# Robotic lawn mower without a boundary wire

**Who it is for**
- Owners of lawns up to 600 m² who don't want to bury a wire.
- We sell online. A returned mower is costly to ship, so owners must be able to repair the usual wear themselves.

**What it is**
- A battery mower that finds its way by satellite, with corrections over the mobile network, and charges itself at a station.

**Goals**
- Mow 600 m² within an 8-hour day, charging included.
- Cutting width at least 180 mm.
- Cutting height set from the controls, from 35 mm or lower to 50 mm or higher.
- Climb a 35% slope on grass.
- Run on 20 V, with about 50 W drawn while mowing.

**Limits**
- At most 700 x 530 x 330 mm and 14 kg, so that it ships assembled in one carton and one person can carry it.
- Parcel handling must not loosen any safety part.
- Owners change cutting edges, drive wheels and battery with common hand tools.

**Environment and safety**
- Outdoors all season: sun, rain, wet clippings, stones, uneven ground. Protection IPX5.
- IEC 60335-2-107. The blades stop within 2 s of a stop command or a lift.
- It notices when it runs into something.

**Must fit**
- Our existing charging station: two contacts on the mower's right side, 80 mm apart, 154 mm above the ground, 21 V and 3 A.

**Volume and price**
- 20,000 a year.
- Middle of the market: cost matters, but not ahead of reliability.

**Maker**
- Own assembly hall and toolroom. Regular suppliers for sheet metal, castings, forgings, machined parts, plastics, rubber, springs, extrusions, wire parts, electronics, plating and painting.

**Design reasoning**

## What the lawn and the slope ask

**Area.** A 200 mm cut at 0.37 m/s sweeps 0.2 x 0.37 x 3600 = 266 m²/h. A 4 Ah battery at 2.8 A lasts 1.4 h, and recharging at 3 A takes at least 1.3 h. Three runs fit into 8 hours and sweep about 1,140 m², so overlap and turning may use nearly half.

**Slope.** At 12 kg, a 35% slope pulls back with 12 x 9.81 x 0.33 = 39 N. I add 15% of the weight for drag in grass, 18 N. Two wheels of 110 mm radius then need 57 x 0.11 / 2 = 3.1 N m each.

**Stopping.** The disc with its blades has about 0.0006 kg m². A lift counts once both casters have hung for 0.3 s, which leaves 1.7 s of the 2. From 2,800 rpm (293 rad/s), stopping in that time takes 0.0006 x 293 / 1.7 = 0.10 N m.

## Layout: the station fixes the body's height

| Question | Chosen | Alternative | Why it loses |
|---|---|---|---|
| Drive | two rear wheels, two front casters | four driven wheels | two more gearmotors add 1.3 kg, and the tyres scrub in turns |
| Nose support | two casters, 312 mm apart | one in the middle | beside the spindle, support reaches 84 mm to each side instead of 177 |
| Cutting | disc with three swinging blades | rigid bar | a stone meets the whole rotor's energy, about 26 J, instead of one blade's 0.7 J |
| Cutting height | the deck moves in the body | the body moves on its wheels | the charging contacts would leave their 154 mm |
| Antenna | on a neck above the covers | under the hood | it would lie closer to the motor drivers; on the neck its board is 143 mm above the main board |
| Sealing | one closed tub for drives and main electronics | sealed outer covers | every cover joint would have to hold water |

## Drive wheels and casters

Each wheel has a 25 W brushless gearmotor, 169:1, rated at 4.5 N m against the 3.1 needed. The 12 mm shaft runs in two 6001 bearings, 17.5 mm between centres. If the whole 118 N lands on one tyre, 43.5 mm outboard of the inner bearing, the outer bearing sees 118 x 43.5 / 17.5 = 293 N, little for its size. A lip seal sits outboard of both. Flats drive the wheel, and a nut under a snap-on cap holds it.

The caster wheels are 78 mm across and 52 mm wide, for soft ground. Their stems can drop 15 mm, which gives the lift signal.

## A deck that gives way

The blade pivots lie at 76 mm radius and the blades reach 24 mm further: a 200 mm cut. A 60 W motor drives the disc directly and gives 0.2 N m. The blades have two edges, so the disc can run either way. The shield around them reaches 7 mm below the blades, and ramped teeth at its front lift the deck over a hump.

The motor cup slides on two rods and rests on a nut, so a hump can raise it 15 mm. The lift acts about 250 mm ahead of the rods, on guides 64 mm long. Plain sleeves with a friction of 0.15 would jam, since 2 x 0.15 x 250 / 64 = 1.2 is over 1. Four ball bushings don't.

A lead screw of 1.25 mm pitch lowers the nut 30 mm. Its drive is rated at 150 N for a 13 N deck, and the thread holds without current. A spring carries 5 N of the deck, so that it lifts easily. A thin folded rubber bellows closes the floor round the cup.

## Keeping water out while sensing what moves

The lid closes the tub with 18 screws over a foam seal, squeezed from 3 to 2 mm. Lift, stop and bump signals come from magnets outside the tub, so no moving shaft passes the wall for them. Another magnet, inside on the nut, marks the height's zero. The stop and height magnets are screwed on, because glue doesn't hold on acetal and parcels get dropped. The bumper skirt hangs on four rubber buffers and moves 5 mm each way.

The lid also steadies the tops of the three rods and the lead screw. Its sockets are slots 1 mm longer across the mower than wide, so that scatter between the two mouldings doesn't bend the rods.

## Materials and processes at 20,000 a year

| Pieces | Material | Process | What it asks of the shape |
|---|---|---|---|
| Tub, lid, hatch, shield, wheels, handle, rear guard | PP-GF30 | injection moulding | draft, ribs, cored bosses |
| Axle housings, caster forks, height bracket, motor cup, disc | PA6-GF30 | injection moulding | axle housings' bearing seats moulded small and bored; the fork's stem hole drilled |
| Outer covers, skirt, band, neck, dome, stop button, small housings | ASA | injection moulding | screws from below |
| Wheel caps, caster halves | PP | injection moulding | snap bead; weld face |
| Height nut, button slider | acetal | injection moulding | the nut is drilled and tapped |
| Treads, bellows, keypad, power key, grommet | EPDM | press moulding | treads and bellows must strip off their cores |
| Seals and battery pad | closed-cell foam | die cutting | flat outlines |
| Wheel shafts | stainless 303 | turning, milled flats | both bearing seats in one chucking |
| Hub | aluminium 6061-T6 | turning, broaching | open keyway |
| Caster pins, blade screws | stainless 304 | cold heading | round, one head |
| Blades | stainless 420 | stamping, hardening, grinding | flat, straight edges |
| Contacts | brass C260 | stamping, nickel plating | flat |
| Springs | stainless 304 | coiling | closed ends |
| Boards | FR4 | reflow soldering | screw holes |

Motors, battery, antennas, bearings, bushings, rods, shaft seals, buffers, plugs and the other screws are bought.

## Leads

Motor leads run along the tub to the main board. The blade motor's lead has a loop for 45 mm of travel. The top's leads end in three sealed M12 plugs on the lid, coded so that none fits another's socket. The antenna lead rises through the neck.

## Assembly and repair

1. Rods, height drive, nut, spring and bellows go into the tub, then the motor cup from above.
2. Shield, hub, disc and blades follow from below.
3. Axle units, casters and boards go in, then seal and lid.
4. The top is built separately, plugged in and screwed on from below.
5. Battery, hatch, handle, guard, skirt and wheels come last.

The owner changes blades with a 3 mm hex key, the battery behind eight hatch screws, and a wheel by prising off its cap and undoing one nut.

## Check against the brief

| Target | Verdict |
|---|---|
| 600 m² in 8 h | to be tested; 1,140 m² swept by calculation |
| Width 180 mm | met: 200 mm |
| Height 35 to 50 mm | travel gives 30 to 60; sinking to the lowest cut to be tested |
| 35% slope | torque met, 4.5 against 3.1 N m; grip and holding to be tested |
| 20 V, 50 W | 18 V x 2.8 A = 50 W; to be tested |
| 700 x 530 x 330 mm | met: about 636 x 474 x 295 |
| 14 kg | met: 12 kg |
| Parcel handling | to be tested |
| Owner repairs | blades and wheels met, with a 3 mm hex key, a thin flat screwdriver and a 13 mm socket; battery open: it sits 2 mm inside its bay and needs a strap to pull it out |
| IPX5 | to be tested |
| Sun, clippings, stones, uneven ground | to be tested over a season; handle, guard and wheels need a UV-stabilised PP, not yet specified |
| IEC 60335-2-107, 2 s stop | missed for a lift at the rear; otherwise to be tested: the shorted windings must brake with 0.10 N m on average |
| Notices collisions | skirt travel 5 mm; response to be tested |
| Station contacts | on the right side, 80 mm apart, 154 mm high at the holder and 155 at the tips; docking and charging at 21 V and 3 A to be tested |
| Middle price | not costed; suppliers' quotes must be asked for |

Weak spots, all of them still open; the model still lacks the rear lift sensor, any holding brake and the battery's strap:
- The deck sinks by its own weight. I estimate 6 N to spare against 1.5 N from the bellows; dirt or cold could use that up. Trials with a dirty and a cold bellows must show whether the float spring has to be weaker.
- Lifting by the rear handle leaves the casters on the ground. The inertial sensor and the wheel current must recognise that lift. With blades turning that is too little, and the stop on a lift is missed here: before release, the rear needs a lift sensor of its own that brakes the blade, whether handle or guard is gripped. To be worked out are the part that moves when the rear wheels leave the ground, a travel that rough lawn doesn't trip, and the places of its magnet and Hall board on either side of the tub's wall. Lifts by the rear guard still have to be tested.
- There is no friction brake. On a slope, shorted windings only slow the mower; gear drag must hold it, at 35% with 39 x 0.11 / 2 = 2.1 N m at each wheel, which is to be tested. A stopped mower mustn't roll at anyone: if gear drag doesn't hold it, the gearmotors need a holding brake before release; its fit in the 10 mm between motor and battery bay must still be checked.
- Many inside corners of the tub and covers are sharp and raise stress. Drop tests must show whether they need radii.
- The hatch's seal depends on the owner tightening the six screws round it. The manual must say so, and the water test must include a hatch that an owner has refitted.

design.py (build123d, millimetres) builds the pieces and their assembly, and ends with product, the parts list, where each made piece names the folder of its shop programs. Its other words: bodies: what moves as one, the first standing still; joins: how the copies of a body hold; joints: a tree, each at 0 in the pose drawn; stops: copies that meet at the end of a range; couples: gears, screws, belts and cables; rolls: how it runs on the floor; springs: their two ends; cables: drawn only; order: each copy with the way it comes from, and how far; show: about six seconds of the product at work; along: threaded on before the wire is fixed; slings: cloth or cord fast to two bodies; bends: pressed aside as the other moves; yearly: how many are made in a year; spec: the ratings, loads, sizes and flows of such a product; drives: what moves each axis; tools: tool points with their payload. Part 1 of 4:

FILE: design.py
"""Wire-free robotic lawn mower. x forward, y to its left, z up; the origin lies on the ground under the rear axle."""

import math
from functools import cache
from itertools import accumulate

from build123d import *


# Mouldings. An outline is a list of corners (u, v) or (u, v, radius); a plan that ends in _HALF is the left half.
WALL, COVER_WALL, DRAFT, PIN_DRAFT, SEAM = 3, 2.5, 1.5, 0.6, 0.3
BOSS_D, PILOT_D, CLEAR_D = 8.5, 3.3, 4.6  # for 4.2 thread-forming screws
SMALL_BOSS_D, SMALL_PILOT_D, SMALL_CLEAR_D = 6, 2.3, 3.3  # for 2.9 thread-forming screws
FAR, BOARD_T, LEAD_IN = 600, 1.6, 0.5
UP, DOWN, BACK, AHEAD = (0, 0, 1), (0, 0, -1), (-1, 0, 0), (1, 0, 0)

# Drive wheels; along the axle, 0 is the face of the tub's axle pad
AXLE_Z, AXLE_FACE = 110, 156
WHEEL_R, TREAD_R, DRUM_R, DRUM_BORE_R, CAP_R = 110, 99, 91.5, 87.3, 86.5
TREAD_IN, TREAD_OUT, TREAD_LIP = 25, 78, 3
LUGS, LUG_ROWS, LUG_BASE, LUG_DRAFT = 13, (73, 59.5, 46, 32.5), (15.5, 13), 13
WEB, WEB_T, HUB_END, HUB_D = 42, 3.5, 62, 19.5
SPOKES, CAP_FACE, CAP_WALL, POCKET_DEPTH, CAP_HUB_R, CAP_HUB_TOP, CAP_POST_R = 5, 78.5, 2, 6, 17.5, 81, 52
SHIELD_POCKET_HALF = [(15, 5), (31, 13.5, 3), (78, 9)]
WEDGE_POCKET = [(33, 0, 1.5), (80, -31), (80, 31)]
DISH_R, DISH_EDGE_R, SNAP, BEAD_Z = 62, 75, 0.6, 71
TREAD_STRETCH, SPLINE_SIZE = 1, (5, 4)
SHAFT_D, SHAFT_FLATS, SHAFT_END, DRIVE_END_D, DRIVE_FLATS, DRIVE_END, COLLAR_D = 12, 9.5, 75, 10, 8, -10, 16
BEARING_D, BEARING_W, BEARINGS_AT, HOUSING_D, HOUSING_END, HOUSING_FLANGE = 28, 8, (4, 21.5), 34.6, 40, 4  # 6001 seats
BEARING_SEAT_D, JOURNAL_D = 27.94, 12.005  # press fits of the rings: in the nylon, and on the shaft (k5)
WAIST_D, TRACK_D, AXLE_SEAL_D, AXLE_SEAL_Z = 11.8, 11.95, 30, 32.5  # the rings pass freely over the waist and the seal's track; the seal has a seat of its own
CIRCLIP_Z, CIRCLIP_GROOVE_D, CIRCLIP_GROOVE_W = BEARINGS_AT[1] + BEARING_W + 0.1, 11.5, 1.1  # DIN 471 size 12
AXLE_BORE, AXLE_RING_D, SEALING_WASHERS = 50, 57.5, {3: (7, 3.2, 0.5), 4: (9, 4.3, 0.8)}
AXLE_SCREWS = [(x, z) for x in (-29, 29) for z in (-18, 18)]
GEARMOTOR_D, GEARBOX_L, GEARMOTOR_L, GEARBOX_PCD, GEAR_RATIO = 42, 42, 90, 42, 169

# Casters
CASTER_X, CASTER_Y, TRAIL, CASTER_R, CASTER_W = 333, 156, 21, 39, 52
FORK_GAP, FORK_T, FORK_HOLE_D, CROWN_Z, FORK_TOP, CASTER_DROP = 54, 4, 7.9, 82, 96, 15
ROD_D, BUSH_D, BUSH_L, BUSH_FLANGE_D, BUSH_FLANGE_T = 8, 10, 10, 15, 1  # flanged plain bush 8 x 10 x 10 in a reamed H7 seat
CASTER_STRUTS = [(311, 138), (354, 136)]  # where they meet the tub
PIN_D, CLIP_GROOVE_D, CLIP_T, STEM_TOP = 7.98, 7, 0.9, 171  # DIN 6799 size 7
LIFT_MAGNET = (15, 8.1, 6)  # a ring between two clips on the stem
CASTER_BEARING_D, CASTER_BEARING_W, CASTER_SEAT_D, CASTER_SPACER_D = 22, 7, 21.9, (12, 8.2)  # 608 seats

# Tub and lid
FLOOR_Z, DECK_ROOF_Z, RIM_Z, FLANGE_T, FLANGE_W, DEEP_END_X = 43, 96, 145, 4, 14, 135
TUB_REAR, TUB_SIDE, CHASSIS_EDGE_R = -76, 145, 4.5
TUB_HALF = [(TUB_REAR, 84, 16), (-44, TUB_SIDE, 16), (125, TUB_SIDE, 24), (165, 118, 24), (272, 118, 20), (300, 143, 16), (360, 143, 14), (372, 100, 20)]
FLANGE_HALF = [(-90, 83.5), (-116, 83.5, 2), (-116, 104.5, 2), (-89, 104.5), (-89, 124, 4), (-56, 159, 12), (186, 159, 4), (192, 172, 4), (212, 172, 4),
               (218, 162, 4), (282, 162, 4), (288, 167, 4), (368, 167, 10), (410, 102, 10)]
RIM_SCREWS_HALF = [(-84.5, 68), (-63.5, 126), (55, 153.5), (122, 153), (205, 126.5), (268, 127), (308, 151.5), (371.5, 133), (380.5, 58)]
LID_PIN_AT, LID_PIN_D, LID_PIN_L = (30, 153), 5, 10
LID_SLOT = 1  # the lid's slots for the left pin, the rods and the lead screw are so much longer than wide
SEAL_W, SEAL_H, GROOVE_W, GROOVE_DEPTH, SEAL_LINE = 3, 3, 4.8, 2, -0.9
LID_TOP, HUMP_TOP, TURRET_TOP, VENT_AT = 157, 188.5, 166, (330, 0)
HUMP_HALF = [(26, 58, 12), (270, 58, 22), (270, 12, 8), (235.3, 12, 5)]  # the stop button's magnet hangs in its notch
TURRET_PLANS = [[(CASTER_X + x, side * y, 7) for x, y in ((-14, 96), (14, 96), (14, 144), (-14, 144))] for side in (-1, 1)]  # over the lift sensors
LID_SOCKETS = {"antenna": (222, -76, 0), "charge": (246, -100, 180), "console": (222, 100, 0)}  # M12, for the leads of the top: (x, y, heading of the plug)
SOCKET_L, PLUG_AXIS, PLUG_REACH = 15, 9.5, 28
BAY_X, BAY_SIZE, BAY_TOP, BATTERY_SIZE, SOCKET_Y = -24, (49, 105), 125, (48, 104, 74), 30
BATTERY_Z, SOCKET_NOSE, SOCKET_Z, SOCKET_SCREW_X = 45, (22, 10), 137, 18
HATCH_SCREWS_HALF = [(-63, 34), (-24, 70), (14, 44), (108, 126)]
HATCH_HALF = [(-74, 84, 14), (-42, 150, 14), (132, 150, 6), (132, 112, 3), (88, 70, 40), (66, 24, 40)]
HATCH_T, GASKET_T, GASKET_GAP, GASKET_SIZE, GASKET_HOLE = 3, 3, 2, (64, 120), (54, 110)
PAD_T, PAD_SIZE, PAD_HOLE = 6, (51, 107), (31, 87)  # it presses the battery against the roof of its bay
GUARD_SCREWS, GUARD_FACE = [(y, z) for y in (-36, 36) for z in (77, 100)], -88
MAIN_BOARD_AT, MAIN_BOARD_SIZE, BUMP_SENSOR_X = (310, 0, 112), (112, 200), 53
PLUGS = {"right motor": (-49, -72), "left motor": (-49, 68), "blade motor": (-49, -4), "height motor": (-40, -38), "battery": (-38, 33), "charge": (29, 50), "console": (24, 94),
         "antenna": (22, -94), "home": (50, -46), "stop": (50, -62), "right lift": (50, -78), "left lift": (50, 48)}  # sockets on the main board
MAIN_BOARD_HOLES = [(x, y) for x in (-50, 50) for y in (-94, -30, 30, 94)]
HALL_BOARD_SIZE, HALL_BOARD_HOLES, HALL_PLUG_X, HALL_SENSOR_X = (36, 16), [(-6, 0), (6, 0)], -14, 15.5
# All sensors lie in the sealed chassis: (x, y, z, heading, roll); the first three hang under the lid. Each magnet slides past the end of its board.
HALL_BOARDS = {"right lift": (CASTER_X, -121.5, 154.5, -90, 180), "left lift": (CASTER_X, 121.5, 154.5, 90, 180), "stop": (212.2, 0, 178, 0, 180), "home": (-7.5, -8, 138, 0, 0)}
MAGNET, STOP_MAGNET, HOME_MAGNET, HOME_MAGNET_X = (12, 6), (12, 4, 6), (8, 3.5, 3), -29  # the rings are screwed on, as glue doesn't hold on acetal
BUMP_MAGNET_AT, BUMP_TRAVEL, POSTS_HALF, POST_D = (382, 0, 118), 5, [(202, 161), (397, 90)], 18
NOSE_LUG_X, SIDE_LUG_Y, SIDE_LUG_HALF_W = 376.3, 121.3, 11.7  # the bumper's lugs meet the tub at the ends of its travel

# Cutting deck, drawn at its highest setting
DECK_X, CUT_HEIGHT, HEIGHT_TRAVEL, FLOAT_TRAVEL, DECK_ROOM_R = 185, 60, 30, 15, 116
WELL_R, WELL_TOP, COLLAR_R, COLLAR_END = 63, 118, 46.5, 108
BLADES, BLADE_R, BLADE_L, BLADE_W, BLADE_T, BLADE_REACH, BLADE_BEVEL = 3, 76, 35, 18, 0.6, 24, 20
DISC_R, DISC_Z, DISC_BOSS_Z, HUB_FLANGE_D, HUB_TOP, DISC_SCREW_R = 88, 62, 61, 44, 73.5, 16
HUB_PILOT_D, HUB_FLANGE_T, SEAL_BORE, SEAL_Z, SHIELD_Z = 20, 5, 22, 77.5, 78
CUP_R, CUP_Z, CUP_FLOOR_T, ARM_Z, ARM_TOP, SHIELD_R, SHIELD_SCREW_R = 43, 82.5, 3.5, 153, 164, 109, 34.5
SKID_Z, COMB_TEETH, COMB_PITCH, COMB_R, COMB_L, COMB_NOSE_Z = 53, 13, 14, 105, 38, 75
MOTOR_D, MOTOR_L, MOTOR_SCREW_R, SPINDLE_D, KEY_W = 57, 62, 19, 8, 2
GUIDE_X, GUIDE_Y, NUT_ROD_Y, LEAD_Y, SLEEVE_END, ROD_FOOT, ROD_L = 47, 40, 19, -8, 100, 46, 139
LINEAR_D, LINEAR_L = 15, 24  # ball bushing LM8UU
LEAD_D, LEAD_PITCH, LEAD_FOOT, NUT_Z, SPRING_SEAT, NUT_TOP = 8, 1.25, 99, 136, 146, 161
BRACKET_TOP, BRACKET_FOOT, BRACKET_SCREW_R = 100, 60, 21

# Top shell
SEAM_Z, SHELF_Z, SHELL_REAR, SHELL_FRONT = 196, 178, -95, 316
SHELL_TOP = [(-130, 163), (-55, 163), (95, 192), (155, 212), (183, SEAM_Z), (400, SEAM_Z)]
SHELL_SECTION_HALF = [(109, 225), (162, 181, 30), (175, 166, 30), (188, 147, 25), (191, 134, 25), (192.5, 60)]
SHELL_HALF = [(SHELL_REAR - 2, 124, 10), (-68, 174.5, 10), (128, 174.5, 10), (148, 197, 6), (300, 197, 60), (400, 174)]
SHELL_FOOT = [(-FAR, 146), (-80, 146), (-62, 82), (-42, 82), (-36, 143, 8), (36, 143, 8), (42, 82), (134, 82, 3), (138, 122, 10), (350, 122, 8), (358, 141), (FAR, 141)]
SHELL_MOUTH = [(SHELL_FRONT - 2, 235), (SHELL_FRONT, 169, 4), (356, 140), (FAR, 140), (FAR, 235)]  # under the hood
SIDE_PANEL = [(46, 70), (48, 160), (95, 157), (127, 146, 2), (128.5, 70)]
GATE_BOSS_AT = (171, 60)  # under the centre cover
WINDOW_HALF = [(-45, 72, 8), (132, 72, 4), (143, 49, 4), (262, 49, 8)]
SEAT_HEIGHTS = (172, 170.5, 192)  # of the screws for an arch and for the rear cover's front
SHELL_SCREWS_HALF = [(-80, 120, RIM_Z), (172, 151, 160), (240, 153, 160)]
DOCK_X, DOCK_Z, DOCK_FACE, DOCK_L, DOCK_H, CONTACT_PITCH = 249, 154, 189, 118, 22, 80
FIN_L, FIN_T, FIN_OUT, CONTACT_W, CONTACT_T, CONTACT_OUT, CONTACT_SHIFT, DOCK_SCREW_X = 36, 7, 32, 23, 2, 35, 3, -12.8

# Hood
HOOD_WALL, HOOD_Z, HOOD_BLEND = 2.8, 134, 22
HOOD_HALF = [(20, 200), (315, 200), (352, 195), (388, 175), (419, 144), (439, 108), (450, 70), (453, 0)]
HOOD_FLANK = [(-2, 126), (7, 150), (21, 170), (36, 185), (52, 196), (76, 210.5)]  # (inset, z)
HOOD_RIDGE = [(100, 205), (200, 206), (278, 204.5), (330, 196), (377, 182.5), (420, 162), (450, 143), (475, 123)]
HOOD_CROWN = [13, 13, 13, 22, 30, 31, 26, 20]  # fall from the ridge to 220 aside
HOOD_EDGE_HALF = [(0, 181), (133, 181), (140, 173, 6), (160, 165, 10), (288, 165, 4), (305, 143, 1), (279, 44, 8), (278, 0)]
WING_FOOT = {1: [(-FAR, 169), (133, 169), (170, HOOD_Z, 10), (FAR, HOOD_Z)],
             -1: [(-FAR, 169), (133, 169), (161, 138, 12), (192, 169, 12), (308, 169, 12), (348, 137, 20), (375, HOOD_Z, 40), (FAR, HOOD_Z)]}
BROW, BROW_OUT = [(143, 132), (190, 174.5, 14), (310, 174.5, 14), (360, 132)], 195
RAIN_AT, RAIN_SIZE, RAIN_FLOOR, RAIN_PIN_X, RAIN_SPIGOT_D = (218, 181), (24, 20), 155, 2.6, 12
HONEYCOMB_X, HONEYCOMB_SIDE, HONEYCOMB_CELLS, HONEYCOMB_DEPTH = 328, 24, (5, 4, 3), 8
HOOD_SCREWS_HALF = [(298, 62, SHELF_Z), (398, 50, RIM_Z)]

# Centre cover with keypad and stop button; a facet is a plane through three points
CONSOLE_Z = 219.5
CONSOLE_HALF = [(95, 52, 9), (300, 52)]
SIDE_FACET = [(0, 109, 225), (300, 109, 225), (0, 162, 181)]
COVER_FACETS = [SIDE_FACET, [(170, 50, 219.4), (260, 50, 219.4), (210, 121, 214.6)], [(155, 123, 212), (155, 50, 212), (174, 50, 219.4)],
                [(266, 50, 219), (254, 121, 214.5), (262, 143, 196.5)], [(0, 0, 219.2), (9, 0, 219.2), (0, 9, 219.2)]]
APRON_FACETS = [SIDE_FACET, [(277, 44, 205), (263, 141, 198.6), (305, 141, 197.6)], [(0, 0, 205), (9, 0, 205), (0, 9, 205)]]
CONSOLE_FACETS = [[(267, 0, CONSOLE_Z), (267, 9, CONSOLE_Z), (276.5, 0, 204)]]
GROOVES, GROOVE_X, GROOVE_PITCH, GROOVE_WIDTH, GROOVE_FLOOR = 4, 193.5, 15.4, 7.4, [(90, 219.7), (146, 198)]
COVER_SCREWS_HALF = [(196, 76), (244, 76)]
KEYPAD_X, KEYPAD_SIZE, KEYPAD_T, LCD_X, LCD_SIZE, FRAME_X, FRAME_SIZE = 159, (120, 94), 1.2, 189.5, (25, 60), 168, (80, 74)
CONSOLE_ROOF = CONSOLE_Z - KEYPAD_T - 2
KEYS = [(x, y) for x in (141, 156) for y in (-24, -8, 8, 24)]
DISPLAY_BOARD_AT, DISPLAY_BOARD_SIZE, DISPLAY_BOARD_HOLES = (161, 0, 205), (104, 78), [(x, y) for x in (-47, 47) for y in (-34, 34)]
TRAY_SIZE, TRAY_Z, DISPLAY_PLUG, BEEPER_AT, LCD_PLUG_X = (114, 89), 198.5, (-35, -35), (-35, 31.5), 46
TRAY_GASKET_T, TRAY_GAP, TRAY_GASKET_HOLE, TRAY_NOTCH_W, TRAY_NOTCH_Z, DISPLAY_LEAD_D, DISPLAY_LEAD_Z = 2, 1.4, (107, 82), 9, 6, 4, 10.5
KEY_HOLE_D, PLUNGER_D = 11, 4.6
STOP_X, STOP_SIZE, STOP_TOP, STOP_TRAVEL, STOP_FLOOR, STOP_STEM_Y, STOP_STEM_D = 243.5, (39, 72), 229.5, 5, 207, 22, 5.7
GUIDE_D, SLEEVE_FOOT, SLEEVE_TOP, STOP_MAGNET_Z, STOP_DRAIN_AT = 9.2, 200, 221.5, 175.7, (12, 28)
POWER_AT, POWER_SIZE, POWER_TOP = (116, 68), (36, 26), 220.5
PANEL_D, PANEL_HOLE_D, PANEL_FLAT = 12, 12.3, 5.3  # M12 x 1 of power switch, breather and sockets; a flat clocks each socket

# Rear cover and antenna
REAR_TOP, CHANNEL_Z, CHANNEL_HALF_W = 216, 192, 57
TERRACES = [(12, 1.2), (6.5, -0.6)]  # (width, rise) of the steps along the channel
REAR_HALF = [(-94, 66, 5), (-63, 96, 8), (90, 103, 20), (132, 100, 4), (148.5, 74, 3)]
REAR_FACETS = [[(0, 0, REAR_TOP), (9, 0, REAR_TOP), (0, 9, REAR_TOP)], [(71, 0, REAR_TOP), (71, 9, REAR_TOP), (-55, 0, 212)], [(-52, 75, 212), (71, 90, REAR_TOP), (-61, 94, 194)],
               [(-73, 0, 211.5), (-73, 9, 211.5), (-92, 0, 191)], [(-52, 76, 212), (-73, 58, 211.5), (-66, 93, 191)]]
REAR_SCREWS_HALF, REAR_TOWER_Z = [(-70, 36), (112, 85)], 174
DOME_X, DOME_R, DOME_Z, DOME_SHOULDER, DOME_TOP, DOME_SCREW_R, DOME_SEAL_R = -2, 84.5, 264, 279, 295, 76.5, 69.5
DOME_SCREWS, DOME_SCREW_START = 8, 22.5  # under the brim, clear of the gates
DIMPLE_R, DIMPLE_FLOOR = 60, 21.6
NECK_R, NECK_WAIST, NECK_FLARE_R, NECK_TOP, LUG_TOP = 53.5, 228, 72, 266, 19
NECK_SCREWS, NECK_PILOT_D = [(x, y) for x in (-20, 20) for y in (-32, 32)], 30
GNSS_BOARD_R, GNSS_BOARD_Z, GNSS_SCREW_R, PATCH_D = 63, 257, 57, 60
GNSS_PLUGS, COAX_HOLE_AT, CELLULAR_SPAN, CELLULAR_ARC = {"lead": (0, 0), "patch": (-7, 22), "cellular": (47, 17)}, (4, 20), (10, 31), 108

# Wheel arches, handle and rear guard
ARCH_R, ARCH_CENTRE_Z, ARCH_LIP = 137, 103, 6
ARCH_PLAN = [(-9, 179, 5), (17, 157, 8), (72, 147, 25), (98, 157, 6), (93, 205, 5), (50, 215, 60), (-9, 216, 5)]
PYLON_PLAN = [(19, 158.5, 3), (72, 148.5, 7), (96.8, 158.3, 5), (95.8, 171, 3), (19, 171, 3)]
ARCH_SCREWS = [(70, 160), (82, 161.8)]
HANDLE_SEAM, HANDLE_HALF_H, HANDLE_END, HANDLE_RING_D = 149, 16, -96, 10
HANDLE_OUT_HALF, HANDLE_IN_HALF = [(-151, 66, 10), (-121, 108, 10), (-60, 108)], [(-130, 54, 7), (-112, 80, 7), (-40, 80)]
HANDLE_SCREWS_HALF = [(-107, 94), (-140.5, 40)]
GUARD_SIDE = [(-60, 60), (-132, 62.5, 6), (-148, 84, 40), (-152, 108, 5), (-147, 114.5, 3), (-60, 117)]
GUARD_HALF = [(-103, 120, 8), (-156, 140, 3), (-156, 208, 3), (-147, 221, 6), (-60, 224)]
HORN, HORN_Y = [(-95, 68), (-131, 101, 3), (-131, 112, 3), (-95, 113.5)], (56, 70)
GUARD_WHEEL_R, GUARD_WHEEL_Y = 126, 170

# Skirt and band
SKIRT_Z, SKIRT_SHOULDER, SKIRT_TOP, BAND_TOP, SKIRT_CHAMFER, SKIRT_W, LUG_Z = 49, 108, 125, 100, 26, 33, 110
SKIRT_HALF = [(40, 235), (325, 235), (372, 227), (413, 197), (452, 136), (473, 94), (482, 48), (484, 0)]
SKIRT_END = [(124, 30), (125.5, 75, 6), (148, 110, 8), (190, 128), (FAR, 128), (FAR, 30)]
SKIRT_FOOT = [(-FAR, SKIRT_Z), (196.5, SKIRT_Z), (198, 76, 10), (223, BAND_TOP, 10), (FAR, BAND_TOP)]
SKIRT_SCOOP = [[(186, 235, 78), (125, 219, 76), (148, 224, 110)], [(186, 235, 78), (125, 219, 76), (125, 235, 64)]]
CHIN, CHIN_SIDE = [(27, 44), (-8, 90)], [(401, 40), (409, 56, 20), (426, 76, 20), (445, 86), (FAR, 86), (FAR, 40)]
CHIN_RIBS_HALF = [(453, 134, 30), (473.5, 92, 20)]
PLAQUES, PLAQUE_AT, PLAQUE_SIZE, PLAQUE_PITCH = 4, (230.5, 65.5), (38.5, 23), 40.7
BAND_SCREWS_HALF = [(240, 224, 90), (388, 205.5, 55), (471, 46, 6)]  # (x, y, heading)


def mirrored(half):
    """A whole plan from its left half."""
    return [*half, *[(x, -y, *rest) for x, y, *rest in reversed(half) if y]]


def rectangle(x, y, size, r=0):
    return [(x + i * size[0] / 2, y + j * size[1] / 2, r) for i, j in ((-1, -1), (1, -1), (1, 1), (-1, 1))]


def ring_of(count, r, start=0):
    return [(r * math.cos(a), r * math.sin(a)) for a in (math.radians(start + 360 * k / count) for k in range(count))]


def inset(corners, d):
    """The corners of the outline that runs d further in."""
    spots = [Vector(c[0], c[1]) for c in corners]
    hand = math.copysign(1, sum(a.cross(b).Z for a, b in zip(spots, spots[1:] + spots[:1])))
    moved = []
    for before, spot, after, corner in zip(spots[-1:] + spots, spots, spots[1:] + spots[:1], corners):
        u, v = (spot - before).normalized(), (after - spot).normalized()
        new = spot + Vector(-u.Y - v.Y, u.X + v.X) * (hand * d / (1 + u.dot(v)))
        r = corner[2] if len(corner) > 2 else 0
        moved.append((new.X, new.Y, r and max(r - math.copysign(1, hand * u.cross(v).Z) * d, 0.4)))
    return moved


def outline(corners, d=0):
    """A closed wire of lines and corner arcs."""
    corners = inset(corners, d)
    spots, runs = [Vector(x, y) for x, y, _ in corners], []
    for before, spot, after, (_, _, r) in zip(spots[-1:] + spots, spots, spots[1:] + spots[:1], corners):
        u, v = (before - spot).normalized(), (after - spot).normalized()
        half = math.radians(u.get_angle(v)) / 2
        reach = r and min(r / math.tan(half), 0.49 * (before - spot).length, 0.49 * (after - spot).length)
        runs.append([spot + u * reach, spot + (u + v).normalized() * reach * (1 - math.sin(half)) / math.cos(half), spot + v * reach] if r else [spot])
    edges = []
    for run, following in zip(runs, runs[1:] + runs[:1]):
        edges += [Edge.make_three_point_arc(*run)] if len(run) > 1 else []
        edges.append(Edge.make_line(run[-1], following[0]))
    return Wire(edges)


def pad(corners, start, end, d=0, draft=DRAFT, plane=Plane.XY):
    """The outline, d further in, drawn from start to end; it narrows toward the end by the draft."""
    first, way, lean = plane.offset(start) * outline(corners, d), plane.z_dir * (end - start), abs(end - start) * math.tan(math.radians(draft))
    if any(0 < edge.radius < abs(lean) + 0.2 for edge in first.edges().filter_by(GeomType.CIRCLE)):
        return Solid.make_loft([first, plane.offset(end) * outline(corners, d + lean)], ruled=True)
    solid = Solid.extrude(Face(first), way)
    return solid.draft(solid.faces().filter_by(lambda f: abs(f.normal_at().dot(plane.z_dir)) < 0.5), Plane(plane.offset(start).origin, z_dir=way), draft) if draft else solid


def across(corners, d=0, y0=-FAR, y1=FAR, draft=0):
    """A side profile (x, z), drawn across the mower."""
    return pad(corners, -y0, -y1, d, draft, Plane.XZ)


def below(line, d=0, y0=-FAR, y1=FAR):
    """All that lies under a line of the side view."""
    return across([*line, (line[-1][0], -FAR), (line[0][0], -FAR)], d, y0, y1)


def peg(x, y, start, end, d, draft=PIN_DRAFT, plane=Plane.XY):
    """A round boss or hole, d across at its start; a positive draft narrows it toward the end."""
    base, length = Plane(plane.from_local_coords((x, y, start)), z_dir=plane.z_dir * math.copysign(1, end - start)), abs(end - start)
    if not draft:
        return Solid.make_cylinder(d / 2, length, base)
    return Solid.make_cone(d / 2, d / 2 - length * math.tan(math.radians(draft)), length, base)


def boss(x, y, face, root, d=BOSS_D, plane=Plane.XY):
    """A screw boss, d across at its face and wider toward its root."""
    return peg(x, y, face, root, d, -PIN_DRAFT, plane)


def hole(x, y, start, end, d=PILOT_D, plane=Plane.XY):
    return peg(x, y, start, end, d, 0, plane)


def cored(x, y, mouth, floor, d=PILOT_D, plane=Plane.XY):
    """A deep hole that a drafted pin forms; it is d across a screw's length down."""
    return peg(x, y, mouth, floor, d + 0.15, 0.55, plane)


def socket_hole(x, y, start, end):
    """The hole for an M12 socket, with its flat toward -x."""
    return hole(x, y, start, end, PANEL_HOLE_D).split(Plane.YZ.offset(x - PANEL_FLAT - 0.15), Keep.TOP)


def rib(a, b, root, tip, t=2.2):
    """A drafted rib from a to b in the plan."""
    side = Vector(a[1] - b[1], b[0] - a[0]).normalized() * t / 2
    return pad([(p[0] + s * side.X, p[1] + s * side.Y) for p, s in ((a, 1), (a, -1), (b, -1), (b, 1))], root, tip, draft=PIN_DRAFT)


def revolved(corners, d=0):
    """A section (r, z), turned about z."""
    return Solid.revolve(Face(Plane.XZ * outline(corners, d)), 360, Axis.Z)


def faceted(solid, facets, inside, d=0, sides=(1, -1)):
    """The solid, trimmed by each facet and its mirror image, d further in."""
    for points in facets:
        for side in sides:
            a, b, c = (Vector(x, side * y, z) for x, y, z in points)
            normal = (b - a).cross(c - a).normalized()
            normal *= math.copysign(1, normal.dot(a - Vector(inside)))
            if side == sides[0] or abs(normal.Y) > 1e-6:
                solid = solid.split(Plane(a - normal * d, z_dir=normal), Keep.BOTTOM)
    return solid


def bow(half, d, z):
    """A plan with straight flanks and a smooth nose, d further in, at height z."""
    given = [Vector(*p) for p in mirrored(half)[1:-1]]
    steps = [0, *accumulate((b - a).length for a, b in zip(given, given[1:]))]
    spots = [Vector(x, y, z) for x, y, _ in inset(mirrored(half), d)]
    for end, flank in ((0, 1), (-1, -2)):
        spots[end] = Vector(half[0][0] + d, spots[end].Y, z)
        spots[flank] = Vector(half[1][0], spots[end].Y, z)
    nose = Edge.make_spline(spots[1:-1], [Vector(1, 0, 0), Vector(-1, 0, 0)], parameters=steps, scale=False)
    return Wire([Edge.make_line(*spots[:2]), nose, Edge.make_line(*spots[-2:]), Edge.make_line(spots[-1], spots[0])])


def bowl(half, levels, ruled=True):
    """A loft through one such plan at several (inset, z)."""
    return Solid.make_loft([bow(half, d, z) for d, z in levels], ruled)


def offset_line(line, d):
    """An open line, moved by d to its right."""
    spots = [Vector(*p) for p in line]
    ways = [(b - a).normalized() for a, b in zip(spots, spots[1:])]
    return [(p.X + d * (u.Y + v.Y) / (1 + u.dot(v)), p.Y - d * (u.X + v.X) / (1 + u.dot(v))) for p, u, v in zip(spots, ways[:1] + ways, ways + ways[-1:])]


def within(body, solids):
    """The parts of these solids that lie in the body."""
    return (body & Compound(list(solids))).solids()


def both(*solids):
    return [s for solid in solids for s in (solid, solid.mirror(Plane.XZ))]


# Bodies of the covers. d = 0 gives the outside, d = wall the room inside.


@cache
def shell_body(d=0):
    section = [*SHELL_SECTION_HALF, *[(-y, z, *r) for y, z, *r in reversed(SHELL_SECTION_HALF)]]
    recess = mirrored([(x - 1, y) for x, y, *_ in HOOD_EDGE_HALF[:3:-1]] + [(287, 230), (FAR, 230)])
    with BuildPart() as body:
        add(pad(mirrored(SHELL_HALF), 70, 230, d))
        add(pad(section, -FAR, FAR, d, 0, Plane.YZ), mode=Mode.INTERSECT)
        add(pad(rectangle(DOCK_X, -DOCK_FACE + 20, (DOCK_L + 4, 41.6), 4), 124, DOCK_Z + DOCK_H / 2 + 1.5 - d, d))  # seat of the contact holder
        add(below(SHELL_TOP, d), mode=Mode.INTERSECT)
        add(pad(recess, 230, SHELF_Z - d, -d - 1), mode=Mode.SUBTRACT)  # shelf under the hood
        add([boss(x, y, REAR_TOWER_Z - d, 155, 15.5 - 2 * d) for x, y in mirrored(REAR_SCREWS_HALF[:1])])
        add(boss(*GATE_BOSS_AT, SHELL_TOP[3][1] - d, SEAM_Z - 5, 10 - 2 * d))
    return body.part


def shell_parting():
    return below(SHELL_FOOT)


@cache
def make_top_shell():
    seats = [(x, y, z) for (x, y), z in zip([*ARCH_SCREWS, REAR_SCREWS_HALF[1]], SEAT_HEIGHTS)]
    panel = pad(rectangle(60, 0, (200, 2 * SHELL_HALF[1][1] + 2.4)), 70, 165) & across(SIDE_PANEL, 0, 168, 180)
    with BuildPart() as shell:
        add(shell_body())
        add(both(panel))
        add(shell_body(WALL), mode=Mode.SUBTRACT)
        add(within(shell_body(WALL - 0.3), [boss(x, y, z, 205) for x, y, z in mirrored(SHELL_SCREWS_HALF)] + [boss(x, y, z, 205, 9) for x, y, z in mirrored(seats)]))
        add(within(shell_body(WALL), [cored(x, y, z, 200) for x, y, z in mirrored(SHELL_SCREWS_HALF)]), mode=Mode.SUBTRACT)
        add([shell_parting(), across(SHELL_MOUTH)], mode=Mode.SUBTRACT)
        add(pad(mirrored(WINDOW_HALF), 230, 155, -2), mode=Mode.SUBTRACT)
        add(pad(rectangle(*RAIN_AT, RAIN_SIZE, 9), 190, RAIN_FLOOR - 16, -HOOD_WALL - 2.5), mode=Mode.SUBTRACT)
        screws = [*seats, REAR_SCREWS_HALF[0], *COVER_SCREWS_HALF, HOOD_SCREWS_HALF[0]]
        add([cored(x, y, 215, 165, CLEAR_D + 0.6) for x, y, *_ in mirrored(screws)], mode=Mode.SUBTRACT)
        add(dock_holes(), mode=Mode.SUBTRACT)
    return shell.part


def dock_holes():
    """The openings for the contact tails and the holder's screws."""
    tails = [hole(x, DOCK_Z, 200, DOCK_FACE - WALL - 1, 10, Plane.XZ) for x in contact_places()]
    return tails + [hole(DOCK_X + x, DOCK_Z, 200, DOCK_FACE - WALL - 1, SMALL_CLEAR_D, Plane.XZ) for x in dock_screws()]


def contact_places():
    return [DOCK_X + s * CONTACT_PITCH / 2 + CONTACT_SHIFT for s in (-1, 1)]


def dock_screws():
    return [s * CONTACT_PITCH / 2 + DOCK_SCREW_X for s in (-1, 1)]


def hood_crown(d=0):
    crowns = []
    for (x, z), fall in zip(offset_line(HOOD_RIDGE, d), HOOD_CROWN):
        corners = [(x, 220, z - fall), (x, 220, 60), (x, -220, 60), (x, -220, z - fall)]
        crowns.append(Wire([Edge.make_three_point_arc(corners[3], (x, 0, z), corners[0]), *[Edge.make_line(a, b) for a, b in zip(corners, corners[1:])]]))
    return Solid.make_loft(crowns)


@cache
def hood_body(d=0):
    with BuildPart() as body:
        add(bowl(HOOD_HALF, offset_line(HOOD_FLANK, d), ruled=False))
        add(hood_crown(d), mode=Mode.INTERSECT)
        crown = body.faces().filter_by(lambda f: f.center().Z > 190).sort_by(SortBy.AREA)[-1]
        fillet(crown.edges().filter_by(lambda e: e.center().X > 150), HOOD_BLEND - d)
        brow = across(BROW, d, -BROW_OUT - 2, -150, -9) & pad(rectangle(250, 0, (300, 2 * BROW_OUT + 2.4)), 130, 190, d)
        add(brow)
        add(pad(rectangle(*RAIN_AT, RAIN_SIZE, 9), 200, RAIN_FLOOR - d, -d - 1), mode=Mode.SUBTRACT)
    return body.part


def hood_parting():
    return [below(WING_FOOT[side], 0, 0, side * FAR) for side in (1, -1)]


def honeycomb():
    """The ribs that stiffen the nose."""
    middles = [(HONEYCOMB_X + 1.5 * HONEYCOMB_SIDE * column, (row - (count - 1) / 2) * HONEYCOMB_SIDE * math.sqrt(3)) for column, count in enumerate(HONEYCOMB_CELLS) for row in range(count)]
    cells = [[(x + u, y + v) for u, v in ring_of(6, HONEYCOMB_SIDE)] for x, y in middles]
    with BuildPart() as comb:
        add([pad(cell, 204, 140, -1.2, PIN_DRAFT) for cell in cells])
        add([pad(cell, 204, 140, 1.2, -PIN_DRAFT) for cell in cells], mode=Mode.SUBTRACT)
        add(below([(x, z - HOOD_WALL - HONEYCOMB_DEPTH) for x, z in HOOD_RIDGE]), mode=Mode.SUBTRACT)
    return comb.part


@cache
def make_hood():
    with BuildPart() as hood:
        add(hood_body())
        add(hood_body(HOOD_WALL) - honeycomb(), mode=Mode.SUBTRACT)
        add(pad(mirrored(HOOD_EDGE_HALF), 215, 160, -1.4, 3), mode=Mode.SUBTRACT)
        add(hood_parting(), mode=Mode.SUBTRACT)
        add(within(hood_crown(1), [boss(x, y, z, 215) for x, y, z in mirrored(HOOD_SCREWS_HALF)]))
        add(within(hood_crown(2.2), [cored(x, y, z, 215) for x, y, z in mirrored(HOOD_SCREWS_HALF)]), mode=Mode.SUBTRACT)
        add(hole(*RAIN_AT, RAIN_FLOOR + 1, RAIN_FLOOR - 5, RAIN_SPIGOT_D), mode=Mode.SUBTRACT)
    return hood.part


@cache
def cover_body(d=0):
    inside = (210, 0, 190)
    plan = mirrored([(80, 150), (304, 150), *[(x - 0.6, y) for x, y, *_ in HOOD_EDGE_HALF[5:]]])
    groove = [*GROOVE_FLOOR, (GROOVE_FLOOR[1][0], 230), (GROOVE_FLOOR[0][0], 230)]
    with BuildPart() as body:
        add(faceted(pad(rectangle(220, 0, (200, 340)), 185, 230, 0, 0), COVER_FACETS, inside, d))
        add(faceted(pad(rectangle(290, 0, (110, 320)), 185, 210, 0, 0), APRON_FACETS, inside, d))
        add(faceted(pad(mirrored(CONSOLE_HALF), 185, CONSOLE_Z - d, d - 0.9), CONSOLE_FACETS, inside, d))
        add(pad(plan, 180, 230, d, 1), mode=Mode.INTERSECT)
        slots = [pad(rectangle(GROOVE_X + k * GROOVE_PITCH, 118, (GROOVE_WIDTH + 0.8, 80)), 225, 190, -0.8 * d) for k in range(GROOVES)]
        add(both(*within(pad(groove, 150, 280, -d, 0, Plane.YZ), slots)), mode=Mode.SUBTRACT)
        add(pad(rectangle(STOP_X, 0, STOP_SIZE, 11), 222, STOP_FLOOR - d, -0.8 - 0.8 * d), mode=Mode.SUBTRACT)  # well of the stop button
    return body.part


def cover_parting():
    return below([(-FAR, 212), *SHELL_TOP[3:]])


@cache
def make_centre_cover():
    (x, _, z), roof = DISPLAY_BOARD_AT, CONSOLE_ROOF
    with BuildPart() as cover:
        add(cover_body())
        add(cover_body(COVER_WALL), mode=Mode.SUBTRACT)
        add(pad(rectangle(x, 0, TRAY_SIZE, 6), CONSOLE_Z - 2, roof, -1))  # seat of the display tray
        add(within(cover_body(COVER_WALL - 0.3), [boss(u, v, 190, 220) for u, v in mirrored(COVER_SCREWS_HALF)]))
        add(within(cover_body(COVER_WALL), [cored(u, v, SEAM_Z, 220) for u, v in mirrored(COVER_SCREWS_HALF)]), mode=Mode.SUBTRACT)
        add(cover_parting(), mode=Mode.SUBTRACT)
        add([boss(x + u, v, z + BOARD_T, roof + 0.5, SMALL_BOSS_D) for u, v in DISPLAY_BOARD_HOLES])
        add([cored(x + u, v, z, roof, SMALL_PILOT_D) for u, v in DISPLAY_BOARD_HOLES], mode=Mode.SUBTRACT)
        add(pad(rectangle(KEYPAD_X, 0, KEYPAD_SIZE, 7), CONSOLE_Z + 1, CONSOLE_Z - KEYPAD_T, -0.3), mode=Mode.SUBTRACT)
        add(pad(rectangle(LCD_X, 0, LCD_SIZE, 1), 212, 222, -0.1, 0), mode=Mode.SUBTRACT)
        add([hole(u, v, 212, 222, KEY_HOLE_D) for u, v in [*KEYS, (x + BEEPER_AT[0], BEEPER_AT[1])]], mode=Mode.SUBTRACT)  # the beeper sounds through the keypad
        add(both(*[peg(STOP_X, STOP_STEM_Y, STOP_FLOOR - 1, end, GUIDE_D + 4) for end in (SLEEVE_FOOT, SLEEVE_TOP)]))  # the sleeves guide the button, and stand above the rain in its well
        add(both(peg(STOP_X, STOP_STEM_Y, SLEEVE_FOOT, SLEEVE_TOP, GUIDE_D + 0.25), hole(STOP_X + STOP_DRAIN_AT[0], STOP_DRAIN_AT[1], SLEEVE_FOOT, STOP_FLOOR, 5)), mode=Mode.SUBTRACT)
        add(peg(STOP_X, 0, STOP_FLOOR - 0.5, STOP_FLOOR + 3, 7.6, 3))  # spring seat
        add(peg(STOP_X, 0, STOP_FLOOR + 4, STOP_FLOOR, 4, 3), mode=Mode.SUBTRACT)
    return cover.part


@cache
def rear_cover_body(d=0):
    floor = [(-FAR, CHANNEL_Z), (54, CHANNEL_Z), (75, 222), (-FAR, 222)]
    step = [(-FAR, 150), (-92, 187.5), (-71, 209), (70, 213.4), (71, 222), (-FAR, 222)]
    with BuildPart() as body:
        add(faceted(pad(mirrored(REAR_HALF), 155, 225, d), REAR_FACETS, (0, 0, 170), d))
        add(pad(rectangle(-20, 0, (220, 2 * CHANNEL_HALF_W + 2)), 225, 185, -d) & across(floor, -d), mode=Mode.SUBTRACT)
        for width, rise in TERRACES:
            add(pad(rectangle(-20, 0, (220, 2 * (CHANNEL_HALF_W + width))), 225, 185, -0.8 * d, 5) & across([(x, z + rise) for x, z in step], -0.8 * d), mode=Mode.SUBTRACT)
    return body.part


def rear_cover_parting():
    return below(SHELL_TOP[:4] + [(FAR, SHELL_TOP[3][1])])


@cache
def make_rear_cover():
    mouths = (REAR_TOWER_Z, SEAM_Z, SEAM_Z, REAR_TOWER_Z)
    with BuildPart() as cover:
        add(rear_cover_body())
        add(rear_cover_body(WALL), mode=Mode.SUBTRACT)
        add(within(rear_cover_body(WALL - 0.3), [boss(x, y, REAR_TOWER_Z, 220) for x, y in mirrored(REAR_SCREWS_HALF)]))
        add(within(rear_cover_body(WALL), [cored(x, y, z, 220) for (x, y), z in zip(mirrored(REAR_SCREWS_HALF), mouths)]), mode=Mode.SUBTRACT)
        add(rear_cover_parting(), mode=Mode.SUBTRACT)
        add(pad(mirrored(CONSOLE_HALF), 222, 200, -1), mode=Mode.SUBTRACT)
        add([hole(DOME_X + x, y, 185, 195, CLEAR_D) for x, y in NECK_SCREWS], mode=Mode.SUBTRACT)
        add([hole(DOME_X, 0, 185, 195, NECK_PILOT_D + 0.3), hole(*POWER_AT, 210, 220, PANEL_HOLE_D)], mode=Mode.SUBTRACT)
    return cover.part


def arch_drum(d=0):
    return hole(0, ARCH_CENTRE_Z, -FAR, FAR, 2 * (ARCH_R - d), Plane.XZ)


@cache
def make_left_arch():
    with BuildPart() as arch:
        add(pad(ARCH_PLAN, 245, 185, -0.5, 1) & arch_drum())
        chamfer(arch.faces().filter_by(GeomType.CYLINDER).sort_by(SortBy.AREA)[-1].edges(), 1.2)
        add(pad(ARCH_PLAN, 185, 245, 2, 1) & arch_drum(WALL), mode=Mode.SUBTRACT)
        add(arch_drum(ARCH_LIP), mode=Mode.SUBTRACT)
        add(pad(PYLON_PLAN, 240, 160, 0, PIN_DRAFT) & arch_drum(2))
        add(pad(PYLON_PLAN, 160, 240, 2.5, PIN_DRAFT) & arch_drum(WALL), mode=Mode.SUBTRACT)
        add([boss(x, y, 170, 235, 8) & arch_drum(2) for x, y in ARCH_SCREWS])
        add([cored(x, y, 178, 235, PILOT_D + 0.1) & arch_drum(WALL) for x, y in ARCH_SCREWS], mode=Mode.SUBTRACT)
        add(shell_body(), mode=Mode.SUBTRACT)
    return arch.part


def make_right_arch():
    with BuildPart() as arch:
        add(mirror(make_left_arch(), Plane.XZ, mode=Mode.PRIVATE))
    return arch.part


@cache
def skirt_body(d=0):
    (_, low), (bend, shoulder), (top_in, top) = offset_line([(-0.3, 40), (1, SKIRT_SHOULDER), (SKIRT_CHAMFER + 7.5, SKIRT_TOP + 5)], d)
    with BuildPart() as body:
        add(bowl(SKIRT_HALF, [(d - 0.3, low), (bend, shoulder), (top_in, top)]))
        add(pad(rectangle(300, 0, (FAR, FAR)), SKIRT_TOP - d, 140, 0, 0), mode=Mode.SUBTRACT)
        add(across(SKIRT_END, d), mode=Mode.INTERSECT)
        add(both(faceted(pad(rectangle(150, 230, (100, 50)), 50, 130, 0, 0), SKIRT_SCOOP, (125, 234, 100), -d, (1,))), mode=Mode.SUBTRACT)
    return body.part


@cache
def skirt_opening(d=0):
    return bowl(SKIRT_HALF, [(SKIRT_W + 4 - d, 30), (SKIRT_W - d, 135)])


def skirt_lugs():
    """Plans of the lugs that reach in from the skirt to its rubber posts, and on to within its travel of the tub."""
    (x0, _), (x1, y1) = POSTS_HALF
    side = [(x0 - SIDE_LUG_HALF_W, SIDE_LUG_Y, 2), (x0 + SIDE_LUG_HALF_W, SIDE_LUG_Y, 2), (x0 + SIDE_LUG_HALF_W, 150), (x0 + 22, 203), (x0 - 17, 203)]
    nose = mirrored([(NOSE_LUG_X, y1 + 8, 8), (x1 + 26, y1 + 29), (443, 84), (452, 44), (454, 0)])
    return [side, [(x, -y, *r) for x, y, *r in side], nose]


@cache
def make_skirt():
    (x, y, z), (d, t) = BUMP_MAGNET_AT, MAGNET
    slot = rectangle(x, y, (t, d))
    with BuildPart() as skirt:
        add(skirt_body())
        add(skirt_opening(), mode=Mode.SUBTRACT)
        add(skirt_body(WALL) - (skirt_opening(2.4) & pad(rectangle(300, 0, (FAR, FAR)), LUG_Z, 140, 0, 0)), mode=Mode.SUBTRACT)
        add(below(SKIRT_FOOT), mode=Mode.SUBTRACT)
        add(within(skirt_opening(1.2), [pad(lug, LUG_Z, LUG_Z + WALL, 0, 0) for lug in skirt_lugs()]))
        add(within(skirt_body(WALL - 0.3), [boss(x, y, BAND_TOP - 2, 125) for x, y, _ in mirrored(BAND_SCREWS_HALF)]))
        add(within(skirt_body(WALL), [cored(x, y, BAND_TOP - 2, 125) for x, y, _ in mirrored(BAND_SCREWS_HALF)]), mode=Mode.SUBTRACT)
        add([hole(x, y, 105, 115, 4.5) for x, y in mirrored(POSTS_HALF)], mode=Mode.SUBTRACT)
        add([hole(x, y, 105, 115, 10) for x, y, _ in mirrored(HOOD_SCREWS_HALF[1:])], mode=Mode.SUBTRACT)  # a driver reaches the hood's screws
        add(pad(slot, LUG_Z + 1, z + d / 2, -1.9, PIN_DRAFT))  # the magnet stands on edge in a pocket, facing the tub
        add(pad(slot, z - d / 2, z + d / 2, -0.03, -PIN_DRAFT), mode=Mode.SUBTRACT)
    return skirt.part


@cache
def band_body(d=0):
    with BuildPart() as body:
        add(bowl(SKIRT_HALF, [(d + 1.3, 42), (d - 0.2, 106)]))
        add(across(CHIN_SIDE, -d) - bowl(SKIRT_HALF, [(inward + 1.25 * d, z) for inward, z in CHIN]), mode=Mode.SUBTRACT)
    return body.part


def band_columns(d=0):
    """The hollow columns in which the band's screws sit."""
    column = pad(rectangle(3, 0, (21, 15), 5), 40, BAND_TOP - 2 - d, d - 0.6, PIN_DRAFT)
    return both(*[Pos(x, y) * Rot(Z=heading) * column for x, y, heading in BAND_SCREWS_HALF])


def band_pockets():
    pocket = pad(rectangle(1, 0, (11.5, 9.6), 3), 40, BAND_TOP - 2 - WALL, -0.6, PIN_DRAFT)
    return both(*[Pos(x, y) * Rot(Z=heading) * pocket for x, y, heading in BAND_SCREWS_HALF])


def band_blank():
    return across([(SKIRT_FOOT[1][0] + SEAM, SKIRT_Z), *[(x + SEAM, z - SEAM, *r) for x, z, *r in SKIRT_FOOT[2:]], (FAR, SKIRT_Z)])

@cache
def make_band():
    chin_rib = across([(-26, 46), (-7, 46), (0.8, 78), (1.2, 104), (-26, 104)]) & rib((-30, 0), (5, 0), 105, 45, 3.2)
    with BuildPart() as band:
        add(band_body())
        add(both(*[Pos(x, y) * Rot(Z=heading) * chin_rib for x, y, heading in CHIN_RIBS_HALF]))
        add(band_body(WALL), mode=Mode.SUBTRACT)
        add(within(band_body(WALL / 2), band_columns()))
        add(band_pockets(), mode=Mode.SUBTRACT)
        fields = [across(rectangle(PLAQUE_AT[0] + k * PLAQUE_PITCH, PLAQUE_AT[1], PLAQUE_SIZE, 3), 0, 200, 240) for k in range(PLAQUES)]
        add([field - band_body(0.25) for field in fields], mode=Mode.SUBTRACT)  # for the warnings, on the left
        add([hole(x, y, 90, 105, CLEAR_D) for x, y, _ in mirrored(BAND_SCREWS_HALF)], mode=Mode.SUBTRACT)
        add(band_blank(), mode=Mode.INTERSECT)
    return band.part


def handle_body(top, d=0):
    """Half of the handle's loop, from the seam at z = 0 to top."""
    way = math.copysign(1, top)
    with BuildPart() as body:
        add(pad(mirrored(HANDLE_OUT_HALF), -way * bool(d), top - way * d, d, 3))
        add(pad(mirrored(HANDLE_IN_HALF), top + way, -2 * way, -d - 0.9, 3), mode=Mode.SUBTRACT)
        fillet(body.faces().sort_by(Axis.Z)[-1 if top > 0 else 0].edges().filter_by(lambda e: e.center().X < -70), 3.2 - d)
    return body.part


def handle_end():
    return across([(HANDLE_END - 1, -30), (HANDLE_END, 0), (HANDLE_END - 1, 30), (0, 30), (0, -30)])


@cache
def make_upper_handle():
    (lug_x, lug_y), lug_top = HANDLE_SCREWS_HALF[0], RIM_Z - HANDLE_SEAM
    faces = list(zip(HANDLE_SCREWS_HALF, (lug_top, 0)))
    with BuildPart() as half:
        add(handle_body(HANDLE_HALF_H))
        add([handle_body(HANDLE_HALF_H, COVER_WALL), handle_end()], mode=Mode.SUBTRACT)
        add(both(*[boss(x, y, z, HANDLE_HALF_H - 1) for (x, y), z in faces]))
        add(both(rib((lug_x - 9, lug_y), (lug_x + 10, lug_y), HANDLE_HALF_H - 1, lug_top, 2.6)))  # it stands on the tub's lug
        add(both(*[cored(x, y, z, HANDLE_HALF_H - 2) for (x, y), z in faces]), mode=Mode.SUBTRACT)
        ring = [hole(lug_x, lug_y, HANDLE_HALF_H, HANDLE_HALF_H - 0.6, d) for d in (HANDLE_RING_D, HANDLE_RING_D - 2)]
        add(both(ring[0] - ring[1]), mode=Mode.SUBTRACT)  # the ring over the screw at each of the tub's lugs
    return half.part


def handle_towers(d=0):
    faces = zip(HANDLE_SCREWS_HALF, (RIM_Z - FLANGE_T - HANDLE_SEAM, 0))
    return both(*[boss(x, y, z - 1.25 * d, -HANDLE_HALF_H + 1 - d, 12.8 - 2 * d) for (x, y), z in faces])


@cache
def make_lower_handle():
    with BuildPart() as half:
        add(handle_body(-HANDLE_HALF_H))
        add([handle_body(-HANDLE_HALF_H, COVER_WALL), handle_end()], mode=Mode.SUBTRACT)
        add(handle_towers())
        add(handle_towers(2), mode=Mode.SUBTRACT)
        add([hole(x, y, -20, 1, CLEAR_D) for x, y in mirrored(HANDLE_SCREWS_HALF)], mode=Mode.SUBTRACT)
    return half.part


@cache
def guard_body(d=0):
    horn = pad(rectangle(sum(HORN_Y) / 2, 90, (HORN_Y[1] - HORN_Y[0], 80)), -90, -135, d, DRAFT, Plane.YZ) & across(HORN, d)
    with BuildPart() as body:
        add(across(GUARD_SIDE, d))
        add(pad(mirrored(GUARD_HALF), 40, 130, d, 0), mode=Mode.INTERSECT)
        add(both(horn))
    return body.part


def guard_parting():
    wheel = peg(0, AXLE_Z, -GUARD_WHEEL_Y, -FAR, 2 * GUARD_WHEEL_R, 0, Plane.XZ) & pad([(-200, GUARD_WHEEL_Y + 9), (0, GUARD_WHEEL_Y), (0, FAR), (-200, FAR)], -FAR, FAR, 0, 0)
    return [pad(rectangle(GUARD_FACE + FAR / 2, 0, (FAR, 2 * FAR)), -FAR, FAR, 0, 0), *both(wheel)]


def guard_towers(d=0):
    return [boss(y, z, GUARD_FACE - 1.5 * d, -102 - d, 13 - 2 * d, Plane.YZ) for y, z in GUARD_SCREWS]


@cache
def make_rear_guard():
    with BuildPart() as guard:
        add(guard_body())
        add(guard_body(WALL), mode=Mode.SUBTRACT)
        add(within(guard_body(WALL - 0.3), [pad(rectangle(0, 88.5, (236, 3.2)), -125, GUARD_FACE, 0, PIN_DRAFT, Plane.YZ)]))  # rib
        for trim in guard_parting():
            add(trim, mode=Mode.SUBTRACT)
        add(guard_towers())
        add(guard_towers(2), mode=Mode.SUBTRACT)
        add([hole(y, z, -100, -80, CLEAR_D, Plane.YZ) for y, z in GUARD_SCREWS], mode=Mode.SUBTRACT)
    return guard.part


def dome_section(d=0):
    """z = 0 is the dome's lower edge."""
    shoulder, top = DOME_SHOULDER - DOME_Z - d, DOME_TOP - DOME_Z - d
    with BuildSketch() as section:
        with BuildLine():
            Polyline((0, top), (0, 0), (DOME_R - d, 0), (DOME_R - d - 0.6, shoulder))
            TangentArc((0, top), (DOME_R - d - 0.6, shoulder), tangent=(1, 0))
        make_face()
        fillet(section.vertices().sort_by_distance((DOME_R, shoulder, 0))[0], 5 - d)
    return section.sketch


@cache
def make_dome():
    seat, outside, room = NECK_TOP - DOME_Z, dome_section(), dome_section(COVER_WALL)
    with BuildPart() as dome:
        with BuildSketch(Plane.XZ):
            add(outside)
            add(room, mode=Mode.SUBTRACT)
            Polygon((DOME_SEAL_R - 1, seat), (DOME_SEAL_R + 1, seat), (DOME_SEAL_R + 1.2, 18.5), (DOME_SEAL_R - 1.2, 19.5), align=None)  # sealing rib
        revolve(axis=Axis.Z)
        add([boss(x, y, seat, 16, SMALL_BOSS_D) for x, y in ring_of(DOME_SCREWS, DOME_SCREW_R, DOME_SCREW_START)])
        add([cored(x, y, seat, 14, SMALL_PILOT_D) for x, y in ring_of(DOME_SCREWS, DOME_SCREW_R, DOME_SCREW_START)], mode=Mode.SUBTRACT)
        with PolarLocations(DIMPLE_R, 3, 160, 60):
            add(peg(0, 0, DOME_TOP - DOME_Z, DIMPLE_FLOOR, 3.6, 2), mode=Mode.SUBTRACT)
    return dome.part


def neck_room(d=COVER_WALL):
    """z = 0 is the neck's foot."""
    waist, top = NECK_WAIST - CHANNEL_Z, NECK_TOP - CHANNEL_Z
    return revolved([(0, d), (NECK_R - 0.8 - d, d, 1), (NECK_R - d, waist + d / 4), (DOME_SEAL_R - 1 - d, top - 8), (DOME_SEAL_R - 0.5 - d, top + 1), (0, top + 1)])


@cache
def make_neck():
    waist, top, board = NECK_WAIST - CHANNEL_Z, NECK_TOP - CHANNEL_Z, GNSS_BOARD_Z - CHANNEL_Z
    with BuildPart() as neck:
        add(revolved([(0, 0), (NECK_R - 0.8, 0, 2), (NECK_R, waist), (NECK_FLARE_R - 0.5, top - 3), (DOME_R - 3, top - 3), (DOME_R - 2.9, top), (0, top)]))
        add(pad(rectangle(-NECK_R - 3, 0, (14, 26), 3), LUG_TOP, 0))
        add(neck_room(), mode=Mode.SUBTRACT)
        add(pad(rectangle(-NECK_R - 4.3, 0, (6.4, 21), 1), 0, 16.5), mode=Mode.SUBTRACT)
        add([peg(0, 0, 0, -2.5, NECK_PILOT_D, 2), peg(0, 0, 1, WALL, NECK_PILOT_D, 2)])  # pilot, and seat of the socket
        add([boss(x, y, 16, 1) for x, y in NECK_SCREWS])
        add([boss(x, y, board, 30, SMALL_BOSS_D) & neck_room(1) for x, y in ring_of(4, GNSS_SCREW_R, 45)])
        add([cored(x, y, 0, 14) for x, y in NECK_SCREWS] + [socket_hole(0, 0, 0, WALL), peg(0, 0, -2.5, 0, NECK_PILOT_D - 4.4, 2)], mode=Mode.SUBTRACT)
        add([cored(x, y, board, board - 10.5, SMALL_PILOT_D) for x, y in ring_of(4, GNSS_SCREW_R, 45)], mode=Mode.SUBTRACT)
        add([hole(x, y, top - 4, top, SMALL_CLEAR_D) for x, y in ring_of(DOME_SCREWS, DOME_SCREW_R, DOME_SCREW_START)], mode=Mode.SUBTRACT)
        add(hole(0, 0, top - 1.5, top, 2 * DOME_SEAL_R + 2.8) - hole(0, 0, top - 1.5, top, 2 * DOME_SEAL_R - 2.6), mode=Mode.SUBTRACT)  # O-ring 137 x 2
    return neck.part


@cache
def make_keypad():
    """z = 0 is its bonded face; the plungers reach the switches of the display board."""
    reach = DISPLAY_BOARD_AT[2] + BOARD_T + 5.2 - CONSOLE_Z + KEYPAD_T
    frame = rectangle(FRAME_X - KEYPAD_X, 0, FRAME_SIZE, 5)
    with BuildPart() as keypad:
        with BuildSketch():
            RectangleRounded(*KEYPAD_SIZE, 7)
            with Locations((LCD_X - KEYPAD_X, 0)):
                RectangleRounded(LCD_SIZE[0] + 0.2, LCD_SIZE[1] + 0.2, 1, mode=Mode.SUBTRACT)
        extrude(amount=KEYPAD_T)
        add(pad(frame, KEYPAD_T, KEYPAD_T + 0.4, 0, 0) - pad(frame, KEYPAD_T, KEYPAD_T + 0.4, 1.4, 0))
        add([peg(x - KEYPAD_X, y, KEYPAD_T, KEYPAD_T + 0.5, 9, 40) for x, y in KEYS])
        add([peg(x - KEYPAD_X, y, 0, reach, PLUNGER_D, 2) for x, y in KEYS])
    return keypad.part


def button_body(d=0):
    """z = 0 is the lower edge of the stop button."""
    plan, top = rectangle(0, 0, STOP_SIZE, 11), STOP_TOP - STOP_FLOOR - STOP_TRAVEL
    with BuildPart() as body:
        add(pad(plan, 0, top - d, d, 1))
        fillet(body.faces().sort_by(Axis.Z)[-1].edges(), 4.5 - d)
    return body.part


@cache
def make_stop_button():
    roof, foot = STOP_TOP - STOP_FLOOR - STOP_TRAVEL - 2, SLEEVE_FOOT - STOP_FLOOR - STOP_TRAVEL
    with BuildPart() as button:
        add(button_body())
        add(button_body(2), mode=Mode.SUBTRACT)
        add(both(boss(0, STOP_STEM_Y, foot, roof + 0.5, STOP_STEM_D)) + [peg(0, 0, roof + 0.5, roof - 3, 7.6, 3)])
        add(both(cored(0, STOP_STEM_Y, foot, roof - 5, SMALL_PILOT_D)) + [peg(0, 0, roof - 4, roof, 4, 3)], mode=Mode.SUBTRACT)
    return button.part


@cache
def make_button_slider():
    """Its two tubes take the button's stems and run in the cover's sleeves; its cup holds the magnet. z = 0 is the face that stops under the sleeves"""
    top, seat = SLEEVE_TOP + STOP_TRAVEL - SLEEVE_FOOT, STOP_MAGNET_Z - SLEEVE_FOOT
    with BuildPart() as slider:
        add(pad(rectangle(0, 0, (18, 2 * STOP_STEM_Y + 14), 6), 0, -COVER_WALL, 0, 2))
        add(both(peg(0, STOP_STEM_Y, 0, top, GUIDE_D)) + [boss(0, 0, seat - 1.5, -1, STOP_MAGNET[0] + 3.3), boss(0, 0, seat - 9, seat, SMALL_BOSS_D)])
        add(both(boss(0, STOP_STEM_Y, 0, top, STOP_STEM_D + 0.15), hole(0, STOP_STEM_Y, 0, -COVER_WALL, SMALL_CLEAR_D)), mode=Mode.SUBTRACT)
        add([boss(0, 0, seat, 0, STOP_MAGNET[0] + 0.3), cored(0, 0, seat, seat - 7.5, SMALL_PILOT_D)], mode=Mode.SUBTRACT)
    return slider.part


@cache
def make_power_key():
    plan, height = rectangle(0, 0, POWER_SIZE, 7), POWER_TOP - REAR_TOP
    with BuildPart() as key:
        add(pad(plan, 0, height, 0, 5))
        fillet(key.faces().sort_by(Axis.Z)[-1].edges(), 1.2)
        add(pad(plan, 0, height - 1.5, 3, 5), mode=Mode.SUBTRACT)
    return key.part


CONTACT_HALF = [(3, -11, 1.5), (3, 1, 1), (CONTACT_W / 2, 1, 2), (CONTACT_W / 2, CONTACT_OUT, 2)]  # with a solder tab
CONTACT_PLAN, CONTACT_HOLE_D, CONTACT_HOLE_AT = [*CONTACT_HALF, *[(-u, v, r) for u, v, r in reversed(CONTACT_HALF)]], 6, 20


@cache
def make_contact():
    """z = 0 is the holder's back; the strip lies along z, with its tab inside the shell."""
    with BuildPart() as contact:
        with BuildSketch(Plane.XZ):
            add(Face(outline(CONTACT_PLAN)))
            with Locations((0, CONTACT_HOLE_AT)):
                Circle(CONTACT_HOLE_D / 2, mode=Mode.SUBTRACT)  # the moulding locks through it
        extrude(amount=CONTACT_T / 2, both=True)
    return contact.part
